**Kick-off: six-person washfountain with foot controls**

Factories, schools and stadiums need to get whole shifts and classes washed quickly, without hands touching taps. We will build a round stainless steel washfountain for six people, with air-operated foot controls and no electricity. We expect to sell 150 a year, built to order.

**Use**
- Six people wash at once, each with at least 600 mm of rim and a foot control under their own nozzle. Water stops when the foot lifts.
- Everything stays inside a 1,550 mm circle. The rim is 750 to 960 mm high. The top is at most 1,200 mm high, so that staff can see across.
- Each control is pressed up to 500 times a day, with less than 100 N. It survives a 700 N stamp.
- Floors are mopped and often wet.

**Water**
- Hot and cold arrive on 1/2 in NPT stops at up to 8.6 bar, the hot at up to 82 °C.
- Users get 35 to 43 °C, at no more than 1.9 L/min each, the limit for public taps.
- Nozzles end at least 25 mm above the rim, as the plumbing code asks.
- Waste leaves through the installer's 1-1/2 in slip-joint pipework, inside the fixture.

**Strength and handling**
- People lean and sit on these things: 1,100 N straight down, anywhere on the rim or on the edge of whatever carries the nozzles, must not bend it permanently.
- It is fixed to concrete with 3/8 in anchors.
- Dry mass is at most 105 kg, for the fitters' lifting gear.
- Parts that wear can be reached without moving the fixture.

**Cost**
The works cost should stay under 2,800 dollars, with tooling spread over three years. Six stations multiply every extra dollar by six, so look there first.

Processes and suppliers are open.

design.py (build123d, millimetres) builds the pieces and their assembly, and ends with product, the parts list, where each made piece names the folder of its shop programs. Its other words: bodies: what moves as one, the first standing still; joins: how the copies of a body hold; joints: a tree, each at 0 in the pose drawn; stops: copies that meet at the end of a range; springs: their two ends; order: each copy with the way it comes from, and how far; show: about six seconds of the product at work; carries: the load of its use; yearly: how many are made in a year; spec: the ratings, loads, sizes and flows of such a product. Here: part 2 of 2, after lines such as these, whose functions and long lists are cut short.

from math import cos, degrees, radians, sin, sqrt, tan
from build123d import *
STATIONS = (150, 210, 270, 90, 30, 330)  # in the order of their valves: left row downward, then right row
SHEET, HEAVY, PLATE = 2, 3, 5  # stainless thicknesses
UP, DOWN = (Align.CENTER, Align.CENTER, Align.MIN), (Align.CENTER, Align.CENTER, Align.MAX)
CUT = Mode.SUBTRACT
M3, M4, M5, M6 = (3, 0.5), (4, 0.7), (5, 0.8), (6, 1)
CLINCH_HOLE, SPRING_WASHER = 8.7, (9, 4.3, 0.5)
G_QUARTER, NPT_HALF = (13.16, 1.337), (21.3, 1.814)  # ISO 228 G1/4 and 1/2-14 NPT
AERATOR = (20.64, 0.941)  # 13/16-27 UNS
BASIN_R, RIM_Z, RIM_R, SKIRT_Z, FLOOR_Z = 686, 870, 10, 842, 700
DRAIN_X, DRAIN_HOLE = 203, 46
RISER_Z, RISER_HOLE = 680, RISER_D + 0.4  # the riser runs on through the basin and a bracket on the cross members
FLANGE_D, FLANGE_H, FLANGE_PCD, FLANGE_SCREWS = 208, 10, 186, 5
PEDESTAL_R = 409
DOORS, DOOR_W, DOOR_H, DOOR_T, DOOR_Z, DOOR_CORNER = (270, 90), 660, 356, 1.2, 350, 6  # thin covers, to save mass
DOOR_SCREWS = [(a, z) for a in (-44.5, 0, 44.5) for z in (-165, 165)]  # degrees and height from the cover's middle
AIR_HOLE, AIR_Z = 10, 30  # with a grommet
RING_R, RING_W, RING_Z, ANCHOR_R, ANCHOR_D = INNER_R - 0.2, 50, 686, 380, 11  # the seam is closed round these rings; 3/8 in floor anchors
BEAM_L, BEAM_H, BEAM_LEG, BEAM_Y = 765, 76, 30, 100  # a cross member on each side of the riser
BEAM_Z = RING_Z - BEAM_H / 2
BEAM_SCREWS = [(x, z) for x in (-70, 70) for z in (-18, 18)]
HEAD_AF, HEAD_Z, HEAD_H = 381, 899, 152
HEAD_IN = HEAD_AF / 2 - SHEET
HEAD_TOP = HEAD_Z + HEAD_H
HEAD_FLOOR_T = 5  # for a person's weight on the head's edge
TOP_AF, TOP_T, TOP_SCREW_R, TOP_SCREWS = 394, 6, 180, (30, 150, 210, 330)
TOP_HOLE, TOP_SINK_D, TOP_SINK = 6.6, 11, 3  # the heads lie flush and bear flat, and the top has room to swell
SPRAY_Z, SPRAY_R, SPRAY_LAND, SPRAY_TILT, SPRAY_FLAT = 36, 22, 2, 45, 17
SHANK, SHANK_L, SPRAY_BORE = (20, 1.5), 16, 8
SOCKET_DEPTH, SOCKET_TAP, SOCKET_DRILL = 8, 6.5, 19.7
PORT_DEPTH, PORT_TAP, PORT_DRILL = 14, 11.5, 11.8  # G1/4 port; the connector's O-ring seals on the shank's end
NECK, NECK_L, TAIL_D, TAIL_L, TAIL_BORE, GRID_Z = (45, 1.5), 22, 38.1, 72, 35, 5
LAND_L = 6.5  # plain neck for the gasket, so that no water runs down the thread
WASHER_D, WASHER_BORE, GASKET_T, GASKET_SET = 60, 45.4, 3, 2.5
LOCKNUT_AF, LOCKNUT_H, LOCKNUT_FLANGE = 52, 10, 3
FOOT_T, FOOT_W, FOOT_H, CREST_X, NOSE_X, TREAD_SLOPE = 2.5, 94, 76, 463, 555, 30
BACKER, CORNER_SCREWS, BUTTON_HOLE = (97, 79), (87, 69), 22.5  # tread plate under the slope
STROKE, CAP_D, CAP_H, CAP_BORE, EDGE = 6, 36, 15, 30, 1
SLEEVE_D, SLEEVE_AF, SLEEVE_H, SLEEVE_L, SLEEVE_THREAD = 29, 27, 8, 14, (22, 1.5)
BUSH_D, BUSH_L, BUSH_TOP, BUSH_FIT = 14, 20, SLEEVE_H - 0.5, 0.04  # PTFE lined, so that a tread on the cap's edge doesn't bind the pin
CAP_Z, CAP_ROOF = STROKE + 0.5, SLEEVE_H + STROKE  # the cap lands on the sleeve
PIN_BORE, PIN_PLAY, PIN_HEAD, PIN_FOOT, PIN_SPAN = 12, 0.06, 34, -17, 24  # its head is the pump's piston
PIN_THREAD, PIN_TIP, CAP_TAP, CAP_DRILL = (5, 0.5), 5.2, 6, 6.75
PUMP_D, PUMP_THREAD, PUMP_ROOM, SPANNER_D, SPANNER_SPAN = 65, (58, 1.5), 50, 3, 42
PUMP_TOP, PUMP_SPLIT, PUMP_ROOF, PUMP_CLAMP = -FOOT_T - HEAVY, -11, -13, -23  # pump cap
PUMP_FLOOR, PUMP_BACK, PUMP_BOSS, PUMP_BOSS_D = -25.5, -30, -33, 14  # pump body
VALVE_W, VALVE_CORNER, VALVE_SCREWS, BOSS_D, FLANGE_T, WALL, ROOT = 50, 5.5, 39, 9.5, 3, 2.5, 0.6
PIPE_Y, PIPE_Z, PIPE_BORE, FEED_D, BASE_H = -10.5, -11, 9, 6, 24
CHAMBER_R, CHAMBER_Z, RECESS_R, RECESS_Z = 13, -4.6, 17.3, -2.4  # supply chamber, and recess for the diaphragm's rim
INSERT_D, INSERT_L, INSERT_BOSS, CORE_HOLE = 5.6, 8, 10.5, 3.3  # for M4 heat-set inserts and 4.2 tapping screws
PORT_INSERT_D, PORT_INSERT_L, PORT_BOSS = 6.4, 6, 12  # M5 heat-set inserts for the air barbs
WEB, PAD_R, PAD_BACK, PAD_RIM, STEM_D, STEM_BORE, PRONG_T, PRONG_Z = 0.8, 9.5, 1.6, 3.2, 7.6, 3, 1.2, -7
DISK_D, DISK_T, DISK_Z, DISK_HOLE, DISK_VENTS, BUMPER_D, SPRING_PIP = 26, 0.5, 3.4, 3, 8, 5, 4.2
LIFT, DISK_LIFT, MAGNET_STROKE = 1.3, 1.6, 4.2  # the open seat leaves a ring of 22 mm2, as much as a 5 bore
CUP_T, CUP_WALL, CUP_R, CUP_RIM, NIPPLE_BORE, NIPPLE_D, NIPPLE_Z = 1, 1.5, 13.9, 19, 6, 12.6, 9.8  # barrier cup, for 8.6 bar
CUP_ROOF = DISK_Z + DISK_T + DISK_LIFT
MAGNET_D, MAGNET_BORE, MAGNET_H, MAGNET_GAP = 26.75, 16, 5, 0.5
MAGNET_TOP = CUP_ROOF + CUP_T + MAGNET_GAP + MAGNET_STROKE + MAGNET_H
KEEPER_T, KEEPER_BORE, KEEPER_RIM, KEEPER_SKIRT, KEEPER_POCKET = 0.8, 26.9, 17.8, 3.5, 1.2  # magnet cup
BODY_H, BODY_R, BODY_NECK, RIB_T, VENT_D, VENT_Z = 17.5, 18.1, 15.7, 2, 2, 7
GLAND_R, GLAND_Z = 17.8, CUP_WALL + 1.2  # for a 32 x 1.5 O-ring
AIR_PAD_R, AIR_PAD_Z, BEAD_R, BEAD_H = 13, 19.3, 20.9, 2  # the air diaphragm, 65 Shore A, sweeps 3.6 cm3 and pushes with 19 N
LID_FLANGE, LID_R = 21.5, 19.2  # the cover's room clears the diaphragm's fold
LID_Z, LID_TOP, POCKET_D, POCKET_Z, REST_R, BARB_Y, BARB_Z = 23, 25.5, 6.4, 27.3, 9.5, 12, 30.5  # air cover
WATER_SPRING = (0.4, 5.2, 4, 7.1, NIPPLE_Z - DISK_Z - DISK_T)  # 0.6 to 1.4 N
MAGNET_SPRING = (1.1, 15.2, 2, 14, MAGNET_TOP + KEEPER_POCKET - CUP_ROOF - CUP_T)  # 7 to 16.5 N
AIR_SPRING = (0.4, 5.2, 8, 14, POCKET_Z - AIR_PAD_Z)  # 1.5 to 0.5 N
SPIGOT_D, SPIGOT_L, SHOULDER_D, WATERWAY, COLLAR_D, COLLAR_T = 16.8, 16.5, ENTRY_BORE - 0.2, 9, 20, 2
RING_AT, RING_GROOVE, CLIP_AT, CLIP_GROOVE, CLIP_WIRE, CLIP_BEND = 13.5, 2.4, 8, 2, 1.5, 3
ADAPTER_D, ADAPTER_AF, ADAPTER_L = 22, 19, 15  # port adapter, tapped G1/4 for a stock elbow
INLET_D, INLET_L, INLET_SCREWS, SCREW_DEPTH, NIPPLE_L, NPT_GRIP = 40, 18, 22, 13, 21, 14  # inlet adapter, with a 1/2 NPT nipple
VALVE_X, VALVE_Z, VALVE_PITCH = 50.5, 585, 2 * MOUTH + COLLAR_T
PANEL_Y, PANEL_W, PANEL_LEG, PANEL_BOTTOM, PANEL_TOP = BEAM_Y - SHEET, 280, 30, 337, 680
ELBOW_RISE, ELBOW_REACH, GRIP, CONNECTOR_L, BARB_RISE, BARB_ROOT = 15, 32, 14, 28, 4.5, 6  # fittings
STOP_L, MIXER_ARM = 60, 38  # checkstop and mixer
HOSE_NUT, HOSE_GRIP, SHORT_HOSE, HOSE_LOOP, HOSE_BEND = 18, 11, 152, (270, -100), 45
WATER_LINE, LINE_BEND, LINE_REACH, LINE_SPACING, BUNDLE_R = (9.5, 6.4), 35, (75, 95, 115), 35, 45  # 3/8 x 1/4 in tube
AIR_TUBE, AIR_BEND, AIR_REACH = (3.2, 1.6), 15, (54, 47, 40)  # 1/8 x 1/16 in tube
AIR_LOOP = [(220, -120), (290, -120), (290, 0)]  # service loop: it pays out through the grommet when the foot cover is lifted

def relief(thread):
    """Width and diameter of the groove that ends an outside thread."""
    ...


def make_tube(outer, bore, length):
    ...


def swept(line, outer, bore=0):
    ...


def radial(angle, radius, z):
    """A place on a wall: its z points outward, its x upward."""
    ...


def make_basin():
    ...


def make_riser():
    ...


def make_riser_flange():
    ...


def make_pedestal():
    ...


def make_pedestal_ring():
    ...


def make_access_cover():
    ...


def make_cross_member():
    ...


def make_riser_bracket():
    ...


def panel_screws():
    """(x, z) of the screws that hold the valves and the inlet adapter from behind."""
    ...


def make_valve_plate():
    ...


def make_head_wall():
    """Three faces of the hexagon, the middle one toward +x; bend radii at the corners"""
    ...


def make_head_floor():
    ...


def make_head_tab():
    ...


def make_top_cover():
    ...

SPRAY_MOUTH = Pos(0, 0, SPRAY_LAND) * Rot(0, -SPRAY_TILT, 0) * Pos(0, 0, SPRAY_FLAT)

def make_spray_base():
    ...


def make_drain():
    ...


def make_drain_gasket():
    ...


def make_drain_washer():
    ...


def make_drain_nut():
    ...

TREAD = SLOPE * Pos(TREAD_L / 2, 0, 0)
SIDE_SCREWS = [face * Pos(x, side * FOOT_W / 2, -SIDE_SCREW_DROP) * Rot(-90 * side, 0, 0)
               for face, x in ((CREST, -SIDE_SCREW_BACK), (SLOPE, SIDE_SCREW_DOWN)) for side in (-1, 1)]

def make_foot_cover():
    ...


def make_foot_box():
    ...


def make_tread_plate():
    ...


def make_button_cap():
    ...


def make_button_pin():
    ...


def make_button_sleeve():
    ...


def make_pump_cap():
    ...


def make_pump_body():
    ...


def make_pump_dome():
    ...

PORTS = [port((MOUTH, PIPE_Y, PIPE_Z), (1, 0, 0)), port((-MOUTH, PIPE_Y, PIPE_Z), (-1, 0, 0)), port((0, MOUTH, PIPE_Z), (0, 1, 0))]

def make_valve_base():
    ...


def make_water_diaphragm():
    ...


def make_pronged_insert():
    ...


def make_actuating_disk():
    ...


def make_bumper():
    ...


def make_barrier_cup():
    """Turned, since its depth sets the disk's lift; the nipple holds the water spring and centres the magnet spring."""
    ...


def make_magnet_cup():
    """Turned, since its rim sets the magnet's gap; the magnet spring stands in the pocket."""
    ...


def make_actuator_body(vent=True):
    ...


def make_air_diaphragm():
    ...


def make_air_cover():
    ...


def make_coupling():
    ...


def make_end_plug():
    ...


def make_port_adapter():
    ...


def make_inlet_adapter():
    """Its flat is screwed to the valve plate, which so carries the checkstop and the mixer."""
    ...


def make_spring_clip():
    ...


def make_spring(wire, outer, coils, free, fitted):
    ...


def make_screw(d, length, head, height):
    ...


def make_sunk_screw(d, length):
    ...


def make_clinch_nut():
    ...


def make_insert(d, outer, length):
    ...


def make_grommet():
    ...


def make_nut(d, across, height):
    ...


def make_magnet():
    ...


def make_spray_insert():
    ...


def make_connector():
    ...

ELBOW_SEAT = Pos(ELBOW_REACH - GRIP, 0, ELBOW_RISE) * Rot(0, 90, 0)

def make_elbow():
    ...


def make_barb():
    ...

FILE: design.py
def make_checkstop():
    nut = make_nut(WATERWAY, 27, NPT_GRIP + 2)
    with BuildPart() as stop:
        add(nut)
        Cylinder(NPT_HALF[0] / 2, STOP_L, align=UP)
        with Locations(radial(0, 0, STOP_L / 2)):
            Cylinder(12, 30, align=UP)
            with Locations((0, 0, 30)):
                Cylinder(14, 6, align=UP)  # bonnet over the strainer
                Cylinder(5, 12, align=UP)  # shut-off stem
        Cylinder(NPT_HALF[0] / 2, NPT_GRIP, align=UP, mode=CUT)
        Hole(WATERWAY / 2)
    return stop.part


def make_mixer():
    with BuildPart() as mixer:
        Cylinder(NPT_HALF[0] / 2, MIXER_ARM, align=UP)
        Cylinder(NPT_HALF[0] / 2, 2 * MIXER_ARM, rotation=(0, 90, 0))
        Cylinder(16, 44)
        with BuildSketch(Plane.XY.offset(-22)):  # locknut of the setting stem
            RegularPolygon(14, 6)
        extrude(amount=-10)
        Cylinder(5, 40, align=DOWN)
        Cylinder(6, MIXER_ARM, align=UP, mode=CUT)
        Cylinder(5.5, 2 * MIXER_ARM, rotation=(0, 90, 0), mode=CUT)
    return mixer.part


def make_hose(line):
    """A braided hose along the line, with a 1/2 in union nut beyond each end."""
    tube, nut = swept(line, 13, WATERWAY), make_nut(WATERWAY, 24, HOSE_NUT)
    with BuildPart() as hose:
        add(tube)
        with Locations(Plane(line @ 0, z_dir=-(line % 0)), Plane(line @ 1, z_dir=line % 1)):
            add(nut)
            with Locations((0, 0, HOSE_NUT)):
                Cylinder(NPT_HALF[0] / 2, HOSE_GRIP, align=DOWN, mode=CUT)
    return hose.part


# ---------------------------------------------------------------- places
VALVES = [Plane((side * VALVE_X, PANEL_Y - BASE_H, VALVE_Z - row * VALVE_PITCH), x_dir=(0, 0, -side), z_dir=(0, -1, 0)).location
          for side in (-1, 1) for row in range(3)]
UPPER = [v * PORTS[k // 3] for k, v in enumerate(VALVES)]
LOWER = [v * PORTS[1 - k // 3] for k, v in enumerate(VALVES)]
OUTLETS = [v * PORTS[2] for v in VALVES]
SOCKETS = UPPER + LOWER + OUTLETS
COUPLED, INLET, PLUGGED = [LOWER[k] for k in (0, 1, 3, 4)], LOWER[2], LOWER[5]
CROSSOVER = [UPPER[0] * Rot(0, 0, 90), UPPER[3] * Rot(0, 0, -90)]
ADAPTERS = OUTLETS + CROSSOVER
ELBOWS = [p * Pos(0, 0, ADAPTER_L) for p in ADAPTERS]
CHECKSTOP = INLET * Pos(0, 0, INLET_L + NIPPLE_L - NPT_GRIP)
MIXER = Pos((CHECKSTOP * Pos(0, 0, STOP_L + SHORT_HOSE - 2 * HOSE_GRIP + MIXER_ARM)).position)
FEET = [Rot(0, 0, a) for a in STATIONS]
BUTTONS = [foot * TREAD for foot in FEET]
SPRAYS = [radial(a, HEAD_AF / 2, HEAD_Z + SPRAY_Z) for a in STATIONS]
CONNECTORS = [s * Pos(0, 0, -SHANK_L) * Rot(180, 0, 0) for s in SPRAYS]
PUMP_BARBS = [b * Pos(0, 0, PUMP_BOSS) * Rot(0, 180, 0) for b in BUTTONS]
VALVE_BARBS = [v * Pos(0, BARB_Y, BARB_Z) * Rot(0, 0, -90) for v in VALVES]
DRAINS = [Pos(x, 0, FLOOR_Z) for x in (DRAIN_X, -DRAIN_X)]
DOOR_BOLTS = [radial(door + a, PEDESTAL_R + DOOR_T, DOOR_Z + z) for door in DOORS for a, z in DOOR_SCREWS]
BEAM_BOLTS = [Pos(x, PANEL_Y, BEAM_Z + z) * Rot(90, 0, 0) for x, z in BEAM_SCREWS]
CLINCHES = [p * Pos(0, 0, -SHEET - t) * Rot(180, 0, 0) for bolts, t in ((DOOR_BOLTS, DOOR_T), (BEAM_BOLTS, SHEET)) for p in bolts]
GROMMETS = [radial(a, PEDESTAL_R - SHEET / 2, AIR_Z) for a in STATIONS]
HEAD_BOLTS = [Pos(0, 0, HEAD_Z + HEAD_FLOOR_T) * p for p in PolarLocations(FLANGE_PCD / 2, FLANGE_SCREWS)]
TOP_BOLTS = [Rot(0, 0, a) * Pos(TOP_SCREW_R, 0, HEAD_TOP) for a in TOP_SCREWS]
STACK_BOLTS = [v * p for v in VALVES for p in GridLocations(VALVE_SCREWS, VALVE_SCREWS, 2, 2)]


def at(place, x=0, y=0, z=0):
    return (place * Pos(x, y, z)).position


def water_route(k):
    """From a valve's outlet forward, up the riser and out to its nozzle."""
    elbow, side, row = ELBOWS[k] * ELBOW_SEAT, 2 * (k // 3) - 1, k % 3
    return FilletPolyline(at(elbow), at(elbow, z=LINE_REACH[row]), (LINE_SPACING * side, LINE_SPACING * (1 - row), RISER_Z),
                          at(FEET[k], BUNDLE_R, 0, HEAD_Z + SPRAY_Z), at(CONNECTORS[k], z=CONNECTOR_L - GRIP), radius=LINE_BEND)


def air_route(k):
    """From a valve's cover down to the floor and out through the pedestal to its pump."""
    valve, pump, row = VALVE_BARBS[k], PUMP_BARBS[k], k % 3
    drop = at(valve, AIR_REACH[row], 0, BARB_RISE)
    rise = (AIR_Z - at(pump, 0, 0, BARB_RISE).Z) / sin(radians(TREAD_SLOPE))
    return FilletPolyline(at(valve, BARB_ROOT, 0, BARB_RISE), drop, (drop.X, drop.Y, AIR_Z + AIR_BEND * row),
                          *[at(FEET[k], x, y, AIR_Z) for x, y in AIR_LOOP], at(pump, rise, 0, BARB_RISE), at(pump, BARB_ROOT, 0, BARB_RISE), radius=AIR_BEND)


def short_route():
    start = STOP_L + HOSE_NUT - HOSE_GRIP
    return Line((0, 0, start), (0, 0, start + SHORT_HOSE - 2 * HOSE_NUT))


def supply_route():
    """From the mixer's side round to the stop on a floor supply."""
    start = MIXER_ARM + HOSE_NUT - HOSE_GRIP
    return FilletPolyline((start, 0), (HOSE_LOOP[0], 0), HOSE_LOOP, (2 * start, HOSE_LOOP[1]), radius=HOSE_BEND)


if __name__ == "__main__":
    ring, beam, door, wall, tab = make_pedestal_ring(), make_cross_member(), make_access_cover(), make_head_wall(), make_head_tab()
    foot_box, foot_cover, tread_plate = make_foot_box(), make_foot_cover(), make_tread_plate()
    cap, pin, sleeve, bush = make_button_cap(), make_button_pin(), make_button_sleeve(), make_tube(BUSH_D + BUSH_FIT, PIN_BORE, BUSH_L)
    pump_cap, pump_dome, pump_body, barb = make_pump_cap(), make_pump_dome(), make_pump_body(), make_barb()
    spray_base, spray_insert, spray_nut, connector = make_spray_base(), make_spray_insert(), make_nut(SHANK[0], 30, 10), make_connector()
    drain, gasket, washer, locknut = make_drain(), make_drain_gasket(), make_drain_washer(), make_drain_nut()
    base, water_diaphragm, prongs, disk, bumper = make_valve_base(), make_water_diaphragm(), make_pronged_insert(), make_actuating_disk(), make_bumper()
    barrier, body, magnet, keeper, air_diaphragm, lid = make_barrier_cup(), make_actuator_body(), make_magnet(), make_magnet_cup(), make_air_diaphragm(), make_air_cover()

    water_spring, magnet_spring, air_spring = (make_spring(*s) for s in (WATER_SPRING, MAGNET_SPRING, AIR_SPRING))
    coupling, adapter, elbow, clip, supply_hose = make_coupling(), make_port_adapter(), make_elbow(), make_spring_clip(), make_hose(supply_route())

    cup_ring, port_ring = Torus(16.75, 0.75), Torus(7.89, 0.89)
    clinch_nut, grommet, spring_washer = make_clinch_nut(), make_grommet(), make_tube(*SPRING_WASHER)
    m6_screw, side_screw, stack_screw, tapping_screw = make_screw(6, 10, 10.5, 3.3), make_screw(4, 6, 7.6, 2.2), make_screw(4, 30, 8, 3.1), make_screw(4.2, 13, 8, 3.5)
    corner_screw, top_screw, head_screw = make_sunk_screw(3, 6), make_screw(5, 8, 9.5, 2.75), make_screw(6, 12, 10.5, 3.3)
    brass_insert, port_insert = make_insert(M4[0], INSERT_D, INSERT_L), make_insert(M5[0], PORT_INSERT_D, PORT_INSERT_L)
    assembly = Compound(children=[
        Pos() * make_pedestal(),  # Pedestal-1
        *[Pos(0, 0, z) * ring for z in (0, RING_Z)],  # Pedestal ring
        *[Rot(0, 0, a) * Pos(0, BEAM_Y, BEAM_Z) * beam for a in (0, 180)],  # Cross member
        Pos(0, 0, RING_Z) * make_riser_bracket(),  # Riser bracket-1
        Pos() * make_basin(),  # Basin-1
        Pos(0, 0, RISER_Z) * make_riser(),  # Riser-1
        Pos(0, 0, HEAD_Z - FLANGE_H) * make_riser_flange(),  # Riser flange-1
        *[Pos(0, 0, DOOR_Z) * Rot(0, 0, a) * door for a in DOORS],  # Access cover
        *[p * m6_screw for p in DOOR_BOLTS],  # Cover screw
        *[p * clinch_nut for p in CLINCHES],  # Clinch nut
        *[p * grommet for p in GROMMETS],  # Grommet
        Pos(0, 0, HEAD_Z) * make_head_floor(),  # Head floor-1
        *[Pos(0, 0, HEAD_Z) * Rot(0, 0, a) * wall for a in (330, 150)],  # Head wall
        *[p * Pos(0, 0, -PLATE) * tab for p in TOP_BOLTS],  # Head tab
        *[p * head_screw for p in HEAD_BOLTS],  # Head screw
        Pos(0, 0, HEAD_TOP) * make_top_cover(),  # Top cover-1
        *[p * Pos(0, 0, TOP_T - TOP_SINK) * top_screw for p in TOP_BOLTS],  # Top screw
        *[s * spray_base for s in SPRAYS],  # Spray base
        *[s * SPRAY_MOUTH * spray_insert for s in SPRAYS],  # Spray insert
        *[s * Pos(0, 0, -SHEET) * Rot(180, 0, 0) * spray_nut for s in SPRAYS],  # Spray nut
        *[c * connector for c in CONNECTORS],  # Tube connector
        *[d * drain for d in DRAINS],  # Drain
        *[d * Pos(0, 0, -HEAVY - (GASKET_T + GASKET_SET) / 2) * gasket for d in DRAINS],  # Drain gasket
        *[d * Pos(0, 0, -HEAVY - GASKET_SET - SHEET) * washer for d in DRAINS],  # Drain washer
        *[d * Pos(0, 0, -HEAVY - GASKET_SET - SHEET) * locknut for d in DRAINS],  # Drain nut
        *[f * foot_box for f in FEET],  # Foot box
        *[f * foot_cover for f in FEET],  # Foot cover
        *[f * p * side_screw for f in FEET for p in SIDE_SCREWS],  # Side screw
        *[b * Pos(0, 0, PUMP_TOP) * tread_plate for b in BUTTONS],  # Tread plate
        *[b * p * corner_screw for b in BUTTONS for p in GridLocations(*CORNER_SCREWS, 2, 2)],  # Corner screw
        *[b * cap for b in BUTTONS],  # Button cap
        *[b * pin for b in BUTTONS],  # Button pin
        *[b * sleeve for b in BUTTONS],  # Button sleeve
        *[b * Pos(0, 0, BUSH_TOP - BUSH_L) * bush for b in BUTTONS],  # Button bush
        *[b * pump_cap for b in BUTTONS],  # Pump cap
        *[b * pump_dome for b in BUTTONS],  # Pump dome
        *[b * pump_body for b in BUTTONS],  # Pump body
        *[p * port_insert for p in PUMP_BARBS + VALVE_BARBS],  # Port insert
        *[p * barb for p in PUMP_BARBS + VALVE_BARBS],  # Air barb
        Pos(0, BEAM_Y, 0) * make_valve_plate(),  # Valve plate-1
        *[p * m6_screw for p in BEAM_BOLTS],  # Plate screw
        *[Pos(x, BEAM_Y, z) * Rot(-90, 0, 0) * tapping_screw for x, z in panel_screws()],  # Mounting screw
        *[v * base for v in VALVES],  # Valve base
        *[p * brass_insert for p in STACK_BOLTS],  # Brass insert
        *[v * water_diaphragm for v in VALVES],  # Water diaphragm
        *[v * prongs for v in VALVES],  # Pronged insert
        *[v * Pos(0, 0, DISK_Z) * disk for v in VALVES],  # Actuating disk
        *[v * Pos(0, 0, DISK_Z) * bumper for v in VALVES],  # Bumper
        *[v * Pos(0, 0, DISK_Z + DISK_T) * water_spring for v in VALVES],  # Water spring
        *[v * barrier for v in VALVES],  # Barrier cup
        *[v * Pos(0, 0, (CUP_WALL + GLAND_Z) / 2) * cup_ring for v in VALVES],  # Cup O-ring
        *[v * body for v in VALVES],  # Actuator body
        *[v * Pos(0, 0, CUP_ROOF + CUP_T) * magnet_spring for v in VALVES],  # Magnet spring
        *[v * Pos(0, 0, MAGNET_TOP - MAGNET_H) * magnet for v in VALVES],  # Magnet
        *[v * keeper for v in VALVES],  # Magnet cup
        *[v * air_diaphragm for v in VALVES],  # Air diaphragm
        *[v * Pos(0, 0, AIR_PAD_Z) * air_spring for v in VALVES],  # Air spring
        *[v * lid for v in VALVES],  # Air cover
        *[p * Pos(0, 0, LID_FLANGE) * spring_washer for p in STACK_BOLTS],  # Spring washer
        *[p * Pos(0, 0, LID_FLANGE + SPRING_WASHER[2]) * stack_screw for p in STACK_BOLTS],  # Valve screw
        *[p * coupling for p in COUPLED],  # Coupling
        *[p * adapter for p in ADAPTERS],  # Port adapter
        *[p * elbow for p in ELBOWS],  # Elbow
        PLUGGED * make_end_plug(),  # End plug-1
        *[p * Pos(0, 0, -RING_AT) * port_ring for p in SOCKETS],  # Port O-ring
        *[p * Pos(0, 0, -CLIP_AT) * clip for p in SOCKETS],  # Spring clip
        Pos() * swept(Line(*[at(p * ELBOW_SEAT) for p in ELBOWS[6:]]), *WATER_LINE),  # Crossover tube-1
        INLET * make_inlet_adapter(),  # Inlet adapter-1
        CHECKSTOP * make_checkstop(),  # Checkstop-1
        CHECKSTOP * make_hose(short_route()),  # Short hose-1
        MIXER * make_mixer(),  # Mixer-1
        *[MIXER * Rot(0, a, 0) * supply_hose for a in (0, 180)],  # Supply hose
        Pos() * swept(water_route(0), *WATER_LINE),  # Water line A-1
        Pos() * swept(water_route(1), *WATER_LINE),  # Water line B-1
        Pos() * swept(water_route(2), *WATER_LINE),  # Water line C-1
        Pos() * swept(water_route(3), *WATER_LINE),  # Water line D-1
        Pos() * swept(water_route(4), *WATER_LINE),  # Water line E-1
        Pos() * swept(water_route(5), *WATER_LINE),  # Water line F-1
        Pos() * swept(air_route(0), *AIR_TUBE),  # Air tube A-1
        Pos() * swept(air_route(1), *AIR_TUBE),  # Air tube B-1
        Pos() * swept(air_route(2), *AIR_TUBE),  # Air tube C-1
        Pos() * swept(air_route(3), *AIR_TUBE),  # Air tube D-1
        Pos() * swept(air_route(4), *AIR_TUBE),  # Air tube E-1
        Pos() * swept(air_route(5), *AIR_TUBE),  # Air tube F-1
    ])


# ---------------------------------------------------------------- product
SIX = range(6)
LETTERS = "ABCDEF"


def one(name, k=0):
    return f"{name}-{k + 1}"


def many(name, count, k=0):
    """The k-th set of so many copies."""
    return [one(name, count * k + i) for i in range(count)]


def way(place, x=0, y=0, z=1):
    return list(at(place, x, y, z) - at(place))


def put(copies, place=Pos(), sign=1, travel=60):
    """A step that brings copies in along the z of a place, from its + or - side."""
    return {"put": copies if isinstance(copies, list) else [copies], "from": way(place, z=sign), "travel": travel}


def thread(male, size, start, end, place=Pos()):
    return {"male": male, "d": size[0], "pitch": size[1], "from": list(at(place, z=start)), "to": list(at(place, z=end))}


def made(name, material="stainless steel 304", finish="brushed stainless steel", **more):
    return {name: {"folder": name.lower().replace(" ", "_"), "material": material, "finish": finish, **more}}


def bought(name, what, material="stainless steel 304", finish="stainless steel", **more):
    return {name: {"bought": what, "material": material, "finish": finish, **more}}


def union_nuts(line):
    return [thread(False, NPT_HALF, HOSE_NUT, HOSE_NUT - HOSE_GRIP, Plane(line @ t, z_dir=(line % t) * (2 * t - 1)).location) for t in (0, 1)]


def slide(name, k, place, sign, travel, **more):
    return {"name": f"{name} {k + 1}", "type": "slide", "on": "frame", "moves": f"{name} {k + 1}", "at": list(at(place)),
            "axis": way(place, z=sign), "range": [0, travel], **more}


def valve_steps(k):
    v = VALVES[k]
    return [{"group": f"water diaphragm {k}", "steps": [{"put": [one("Pronged insert", k)]}, put(one("Water diaphragm", k), v, -1)]},
            {"group": f"disk {k}", "steps": [{"put": [one("Actuating disk", k)]}, put(one("Bumper", k), v, -1)]},
            {"group": f"magnet {k}", "steps": [{"put": [one("Magnet cup", k)]}, put(one("Magnet", k), v, -1)]},
            {"group": f"valve {k}", "steps": [
                {"put": [one("Valve base", k)]}, put(many("Brass insert", 4, k), v), put(f"@water diaphragm {k}", v), put(f"@disk {k}", v),
                *[put(one(name, k), v) for name in ("Water spring", "Barrier cup", "Cup O-ring", "Actuator body", "Magnet spring")],
                put(f"@magnet {k}", v), *[put(one(name, k), v) for name in ("Air diaphragm", "Air spring", "Air cover")],
                put(many("Spring washer", 4, k), v), put(many("Valve screw", 4, k), v), put(one("Port insert", 6 + k), v), put(one("Air barb", 6 + k), v)]}]


def foot_steps(k):
    b = BUTTONS[k]
    return [{"group": f"pump {k}", "steps": [
                {"put": [one("Pump body", k)]}, put(one("Port insert", k), b, -1), put(one("Air barb", k), b, -1), put(one("Pump dome", k), b)]},
            {"group": f"sleeve {k}", "steps": [{"put": [one("Button sleeve", k)]}, put(one("Button bush", k), b)]},
            {"group": f"foot {k}", "steps": [
                {"put": [one("Foot cover", k)]}, put(one("Tread plate", k), b, -1), put(many("Corner screw", 4, k), b), put(f"@sleeve {k}", b),
                put(one("Pump cap", k), b, -1), put(one("Button pin", k), b, -1), put(one("Button cap", k), b), put(f"@pump {k}", b, -1)]},
            put(one("Grommet", k), GROMMETS[k], travel=10),
            threaded(f"Air tube {LETTERS[k]}"),  # its end is drawn out of the open box and pushed on the barb; then the cover goes down
            put(f"@foot {k}", travel=90),
            *[put(many("Side screw", 4, k)[side::2], FEET[k] * SIDE_SCREWS[side], travel=20) for side in (0, 1)]]


def clip_step(n):
    return put(one("Spring clip", n), VALVES[0], travel=30)


def threaded(name):
    return {"put": [one(name)], "in_place": "threaded"}


# The fitting in each of SOCKETS
FITTINGS = ([one("Port adapter", 6), *many("Coupling", 2), one("Port adapter", 7), *many("Coupling", 2, 1)]
            + [*many("Coupling", 2), one("Inlet adapter"), *many("Coupling", 2, 1), one("End plug")] + many("Port adapter", 6))
FITTING_STEPS = [{"group": name, "steps": [{"put": [name]}, *[put(one("Port O-ring", n), SOCKETS[n], -1, 20) for n in range(18) if FITTINGS[n] == name],
                                           *[put(one("Elbow", k), p) for k, p in enumerate(ELBOWS) if one("Port adapter", k) == name]]}
                 for name in dict.fromkeys(FITTINGS)]


def row_steps(top):
    steps = [{"put": [f"@valve {top}"]}]
    for k in range(top, top + 3):
        steps += [put(f"@{FITTINGS[k]}", SOCKETS[k]) if k == top else put(f"@valve {k}", sign=-1), clip_step(k)]
        for n in (k + 6, k + 12):
            steps += [put(f"@{FITTINGS[n]}", SOCKETS[n]), clip_step(n)]
    return {"group": f"row {top}", "steps": steps}


def working(stations, *moves):
    travel = {"button": STROKE, "magnet": MAGNET_STROKE, "disk": DISK_LIFT, "diaphragm": LIFT}
    return {f"{name} {k + 1}": far if name in moves else 0 for k in stations for name, far in travel.items()}


RUNNING = ("button", "magnet", "disk", "diaphragm")
RUBBER, PLASTIC = "black rubber", "dark grey plastic"
product = {
    "name": "Six-station round washfountain with pneumatic foot controls",
    "yearly": 150,

    "pieces": {name: entry for group in [
        *[made(name) for name in ("Pedestal", "Pedestal ring", "Cross member", "Basin", "Riser", "Riser flange", "Access cover", "Head floor", "Head wall",
                                  "Head tab", "Drain washer", "Foot box", "Foot cover", "Tread plate", "Valve plate", "Riser bracket")],
        made("Barrier cup", "stainless steel 316", "stainless steel"),
        made("Top cover", "acrylic", "light grey plastic"),  # mineral-filled solid surface
        made("Spray base", "stainless steel 303", "polished stainless steel", threads=[thread(False, AERATOR, 0, -SOCKET_TAP, SPRAY_MOUTH)]),
        made("Drain", "stainless steel 303", "polished stainless steel", threads=[thread(True, NECK, -LAND_L - relief(NECK)[0], -NECK_L)]),
        made("Drain gasket", "rubber EPDM", RUBBER),
        made("Drain nut", "brass C360", "brass", threads=[thread(False, NECK, 0, -LOCKNUT_H)]),
        made("Button cap", "stainless steel 303", "polished stainless steel", threads=[thread(False, PIN_THREAD, CAP_ROOF, CAP_ROOF + CAP_TAP)]),
        made("Button pin", "stainless steel 303", "stainless steel", threads=[thread(True, PIN_THREAD, CAP_ROOF + relief(PIN_THREAD)[0], CAP_ROOF + PIN_TIP)]),
        made("Button sleeve", "stainless steel 303", "stainless steel", threads=[thread(True, SLEEVE_THREAD, -relief(SLEEVE_THREAD)[0], -SLEEVE_L)]),
        made("Pump cap", "acetal (POM)", "white plastic",
             threads=[thread(False, SLEEVE_THREAD, PUMP_TOP, PUMP_ROOF), thread(True, PUMP_THREAD, PUMP_SPLIT - relief(PUMP_THREAD)[0], PUMP_CLAMP)]),
        made("Pump body", "acetal (POM)", "white plastic", threads=[thread(False, PUMP_THREAD, PUMP_SPLIT, PUMP_CLAMP)]),
        *[made(name, "rubber NBR", RUBBER) for name in ("Pump dome", "Air diaphragm")],
        *[made(name, "rubber EPDM", RUBBER) for name in ("Water diaphragm", "Bumper")],
        *[made(name, "PP-GF30", PLASTIC) for name in ("Valve base", "Actuator body", "Air cover")],
        *[made(name, "acetal (POM)", "white plastic") for name in ("Pronged insert", "Coupling", "End plug")],
        made("Port adapter", "acetal (POM)", "white plastic", threads=[thread(False, G_QUARTER, ADAPTER_L, ADAPTER_L - PORT_TAP)]),
        # the nipple's taper is left out
        made("Inlet adapter", "acetal (POM)", "white plastic", threads=[thread(True, NPT_HALF, INLET_L + NIPPLE_L, INLET_L + relief(NPT_HALF)[0])]),
        *[made(name, "stainless steel 430", "stainless steel") for name in ("Actuating disk", "Magnet cup")],
        *[made(name, finish="stainless steel") for name in ("Water spring", "Magnet spring", "Air spring")],
        made("Spring clip", "stainless spring steel 301", "stainless steel", flexible=True),
        *[bought(name, "ISO7380 M6x10") for name in ("Cover screw", "Plate screw")], bought("Head screw", "ISO7380 M6x12"),
        bought("Top screw", "ISO7380 M5x8"), bought("Spring washer", "DIN137 M4"),
        bought("Side screw", "ISO7380 M4x6"), bought("Corner screw", "ISO10642 M3x6"),  # both with a locking patch
        bought("Valve screw", "ISO7045 M4x30"), bought("Mounting screw", "TAPPING 4.2x13"), bought("Spray nut", "ISO4035 M20x1.5"),
        bought("Clinch nut", "CLINCH M6", "stainless steel 420"),
        bought("Brass insert", "heat-set insert M4 x 8, 6.3 over the knurl, for a 5.6 hole", "brass C360", "brass", threads=[thread(False, M4, 0, -INSERT_L)]),
        bought("Port insert", "heat-set insert M5 x 6, 7.1 over the knurl, for a 6.4 hole", "brass C360", "brass", threads=[thread(False, M5, 0, -PORT_INSERT_L)]),
        bought("Button bush", "wrapped plain bush 12 x 14 x 20, ISO 3547, PTFE lined, bronze backed", "PTFE-lined bronze", "bronze", grams=6),
        bought("Grommet", "push-in grommet with a tapered lip, 4 bore, for a 10 hole in 2 sheet", "rubber EPDM", RUBBER, grams=1),
        bought("Cup O-ring", "ORING 32x1.5", "rubber NBR", RUBBER), bought("Port O-ring", "ORING 14x1.78", "rubber EPDM", RUBBER),
        bought("Magnet", "ring magnet 26.75 x 16 x 5, N42, axial, nickel plated", "neodymium", "nickel", grams=14),
        bought("Spray insert", "spray outlet 0.5 gpm with washer, 13/16-27 male", "brass", "chrome", grams=45, threads=[thread(True, AERATOR, 0, 1.5 - SOCKET_TAP)]),
        bought("Tube connector", "compression connector with EPDM face seal, 3/8 in tube to G1/4, 8.6 bar at 43 C", "acetal (POM)", "white plastic", grams=10, threads=[thread(True, G_QUARTER, 0, 2.5 - PORT_TAP)]),
        bought("Elbow", "compression elbow with EPDM face seal, 3/8 in tube to G1/4, 8.6 bar at 43 C", "acetal (POM)", "white plastic", grams=13, threads=[thread(True, G_QUARTER, 0, 2.5 - PORT_TAP)]),
        bought("Air barb", "adjustable elbow barb with gasket, M5 to 1/16 in tube", "brass", "brass", grams=5, threads=[thread(True, M5, 0, -4.5)]),
        bought("Checkstop", "straight checkstop with strainer, 1/2 NPT male to female, 8.6 bar", "lead-free brass", "brass", grams=220,
               threads=[thread(False, NPT_HALF, 0, NPT_GRIP), thread(True, NPT_HALF, STOP_L, STOP_L - NPT_GRIP)]),
        # the mixer's own checks keep hot and cold apart; the stops on the two supplies isolate it
        bought("Mixer", "thermostatic mixing valve, ASSE 1070, with a check valve and a screen in each inlet, 1/2 NPT, 8.6 bar, hot inlet 82 C, outlet 35 to 43 C",
               "lead-free brass", "brass", grams=450, threads=[thread(True, NPT_HALF, MIXER_ARM, MIXER_ARM - NPT_GRIP, Rot(0, a, 0)) for a in (-90, 0, 90)]),
        bought("Short hose", "braided stainless hose, 1/2 in female ends, 6 in", grams=90, threads=union_nuts(short_route())),
        bought("Supply hose", "braided stainless hose, 1/2 in female ends, 20 in, 8.6 bar at 82 C", grams=170, threads=union_nuts(supply_route())),
        bought("Crossover tube", "PEX tube 3/8 x 1/4 in, 8.6 bar at 43 C, cut to length", "PEX", "white plastic", grams=2, tube=WATER_LINE[0]),
        *[bought(f"Water line {c}", "LDPE tube 3/8 x 1/4 in, cut to length", "LDPE", "white plastic", tube=WATER_LINE[0]) for c in LETTERS],
        *[bought(f"Air tube {c}", "polyurethane tube 1/8 x 1/16 in, cut to length", "TPU", "blue plastic", tube=AIR_TUBE[0]) for c in LETTERS],
    ] for name, entry in group.items()},
    "bodies": {"frame": ["Pedestal-1"], **{f"{body} {k + 1}": [one(name, k) for name in names] for k in SIX for body, names in (
        ("button", ("Button pin", "Button cap")), ("magnet", ("Magnet cup", "Magnet", "Air diaphragm")),
        ("disk", ("Actuating disk", "Bumper")), ("diaphragm", ("Pronged insert", "Water diaphragm")))}},
    "joins": [  # all welds are TIG; those under the basin are short stitches
        *[["Pedestal-1", name, "weld"] for name in ["Basin-1"] + many("Pedestal ring", 2) + many("Foot box", 6)],
        *[[beam, name, "weld"] for beam in many("Cross member", 2) for name in ("Pedestal ring-2", "Riser bracket-1")],
        *[["Riser-1", name, "weld"] for name in ("Basin-1", "Riser flange-1", "Riser bracket-1")],
        ["Head wall-1", "Head wall-2", "weld"], *[["Head floor-1", name, "weld"] for name in many("Head wall", 2)],
        *[[one("Head tab", k), one("Head wall", wall), "weld"] for k, wall in enumerate((0, 1, 1, 0))],
        *[[one("Clinch nut", k), "Pedestal-1" if k < len(DOOR_BOLTS) else "Cross member-1", "press"] for k in range(len(DOOR_BOLTS + BEAM_BOLTS))],
        *[[name, "Pedestal-1", "snap"] for name in many("Grommet", 6)],
        # the inserts are melted in; they are drawn at their holes' size, without the knurl that stands in the plastic
        *[[name, one("Valve base", k), "press"] for k in SIX for name in many("Brass insert", 4, k)],
        *[[one("Port insert", k), name, "press"] for k, name in enumerate(many("Pump body", 6) + many("Air cover", 6))],
        *[[one("Button cap", k), one("Button pin", k), "glue"] for k in SIX],  # threadlocker; the magnet's glue is epoxy
        *[[one(a, k), one(b, k), how] for k in SIX for a, b, how in (
            ("Water diaphragm", "Pronged insert", "press"), ("Bumper", "Actuating disk", "snap"), ("Magnet", "Magnet cup", "glue"),
            ("Air diaphragm", "Magnet cup", "press"), ("Button bush", "Button sleeve", "press"))],
        *[[one("Spring clip", n), name, "snap"] for n, name in enumerate(FITTINGS)],
        # each fitting's compression nut closes a gripper on its tube, and can be undone
        *[[one("Crossover tube"), one("Elbow", k), "crimp"] for k in (6, 7)],
        *[[one(f"Water line {LETTERS[k]}"), one(name, k), "crimp"] for k in SIX for name in ("Elbow", "Tube connector")],
        *[[one(f"Air tube {LETTERS[k % 6]}"), one("Air barb", k), "press"] for k in range(12)]],
    "joints": [joint for k in SIX for joint in (
        slide("button", k, BUTTONS[k], -1, STROKE),
        slide("magnet", k, VALVES[k], -1, MAGNET_STROKE, holds_by="load"),
        slide("disk", k, VALVES[k], 1, DISK_LIFT, holds_by="load"),
        slide("diaphragm", k, VALVES[k], 1, LIFT, holds_by="load", after={f"disk {k + 1}": DISK_LIFT}))],
    "stops": [{"joint": f"{joint} {k + 1}", "at": where, "between": [one(a, k), one(b, k)]} for k in SIX for joint, where, a, b in (
        ("button", 0, "Button pin", "Button sleeve"), ("button", STROKE, "Button cap", "Button sleeve"),
        ("magnet", MAGNET_STROKE, "Magnet cup", "Actuator body"), ("disk", DISK_LIFT, "Actuating disk", "Barrier cup"))],
    "springs": [{"copy": one(name, k), "from": ["frame", list(at(places[k], *fixed))], "to": [f"{body} {k + 1}", list(at(places[k], *moving))]}
                for k in SIX for name, places, fixed, body, moving in (
                    ("Pump dome", BUTTONS, (0, 0, PUMP_FLOOR), "button", (0, 0, PIN_FOOT)),
                    ("Air spring", VALVES, (0, 0, POCKET_Z), "magnet", (0, 0, AIR_PAD_Z)),
                    ("Magnet spring", VALVES, (0, 0, CUP_ROOF + CUP_T), "magnet", (0, 0, MAGNET_TOP + KEEPER_POCKET)),
                    ("Water spring", VALVES, (0, 0, NIPPLE_Z), "disk", (0, 0, DISK_Z + DISK_T)),
                    ("Air diaphragm", VALVES, (BODY_R + 1, 0, BODY_H + 1), "magnet", (0, 0, AIR_PAD_Z)),
                    ("Water diaphragm", VALVES, (RECESS_R - 1, 0, -1), "diaphragm", (STEM_D / 2, 0, -1)))],
    "order": [
        # the clinch nuts are pressed into the bare shell and the loose cross member, before anything is welded in
        {"put": ["Pedestal-1"]}, *[{"put": [one("Clinch nut", k)], "path": [way(p, z=-60), [0, 0, -800]]} for k, p in enumerate(DOOR_BOLTS)],
        {"group": "cross members", "steps": [
            {"put": ["Cross member-1"]}, put(many("Clinch nut", len(CLINCHES))[len(DOOR_BOLTS):], CLINCHES[-1]),
            put("Riser bracket-1"), put("Cross member-2", sign=-1)]},
        put("Pedestal ring-2"), put("@cross members", sign=-1, travel=700), put("Pedestal ring-1", sign=-1),
        *[put(one("Foot box", k), radial(STATIONS[k], 0, 0)) for k in SIX],
        {"group": "basin", "steps": [{"put": ["Basin-1"]}, put("Riser-1", travel=200), put("Riser flange-1")]}, put("@basin"),
        {"group": "head", "steps": [
            {"put": ["Head floor-1"]}, *[put(name) for name in many("Head wall", 2)], put(many("Head tab", 4)),
            *[step for k in SIX for step in (put(one("Spray base", k), SPRAYS[k]), put(one("Spray nut", k), SPRAYS[k], -1),
                                             put(one("Spray insert", k), SPRAYS[k] * SPRAY_MOUTH), put(one("Tube connector", k), SPRAYS[k], -1, 20))]]},
        put(many("Drain", 2)), *[put(many(name, 2), sign=-1) for name in ("Drain gasket", "Drain washer", "Drain nut")],
        put("@head"), put(many("Head screw", FLANGE_SCREWS), travel=160),
        *[step for k in SIX for step in valve_steps(k)], *FITTING_STEPS, row_steps(0), row_steps(3),
        {"group": "rows", "steps": [{"put": ["@row 0"]}, put("Crossover tube-1", radial(0, 0, 0)), put("@row 3", radial(0, 0, 0))]},
        {"group": "manifold", "steps": [{"put": ["Valve plate-1"]}, put("@rows", VALVES[0]), put(many("Mounting screw", 14), VALVES[0], -1)]},
        {"put": ["@manifold"], "path": [[0, -20, 0], [0, 0, -700]]}, {"put": many("Plate screw", 4), "path": [[0, -100, 0], [0, 0, -700]]},
        *[put(one(name), sign=-1) for name in ("Checkstop", "Short hose", "Mixer")], *[put(one("Supply hose", k), radial(180 * k, 0, 0), travel=20) for k in (0, 1)],
        *[step for k in SIX for step in foot_steps(k)],
        *[threaded(f"Water line {c}") for c in LETTERS],
        put("Top cover-1"), put(many("Top screw", 4)),
        *[put(one("Access cover", k), radial(a, 0, 0)) for k, a in enumerate(DOORS)],
        *[put(one("Cover screw", k), p, travel=20) for k, p in enumerate(DOOR_BOLTS)]],
    "show": [{"move": working(stations, *moves), "seconds": seconds} for stations in ((2, 5), SIX) for moves, seconds in (
        (RUNNING[:2], 0.7), (RUNNING[:3], 0.2), (RUNNING, 1), (RUNNING[2:], 0.7), ((), 0.4))],
    "carries": [{"on": ["Basin-1"], "newtons": 1100}],
    "spec": {
        "size": [2 * BASIN_R, 2 * BASIN_R, HEAD_TOP + TOP_T],
        "mates": [[name, "NPT 1/2"] for name in many("Supply hose", 2)],
        "loads": [{"in": "Valve base-1", "bar": 8.6}, {"in": "Barrier cup-1", "bar": 8.6}, {"joint": "button 1", "newtons": 700},
                  {"on": "Head wall-1", "newtons": 1100, "way": [0, 0, -1], "at": list(at(FEET[5], HEAD_IN + SHEET / 2, 0, HEAD_TOP))}],
        "flows": [
            {"of": "water", "bar": 8.6, "in": list(at(CHECKSTOP, z=STOP_L - 3)), "out": list(at(OUTLETS[2], z=2)),
             "open": working([2], *RUNNING), "shut": working([2]), "bore": 4},
            {"of": "water", "bar": 8.6, "in": list(at(OUTLETS[2], z=-9)), "out": list(at(SPRAYS[2] * SPRAY_MOUTH, z=-11)), "bore": 4},
            {"of": "air", "bar": 0.3, "in": list(at(BUTTONS[2], z=PUMP_FLOOR + 2)), "out": list(at(PUMP_BARBS[2], BARB_ROOT + 4, 0, BARB_RISE)), "bore": 0.8},
            {"of": "air", "bar": 0.3, "in": list(at(VALVE_BARBS[2], z=-6)), "out": list(at(VALVES[2], 6, 0, LID_Z - 2)), "bore": 0.8}]},
}
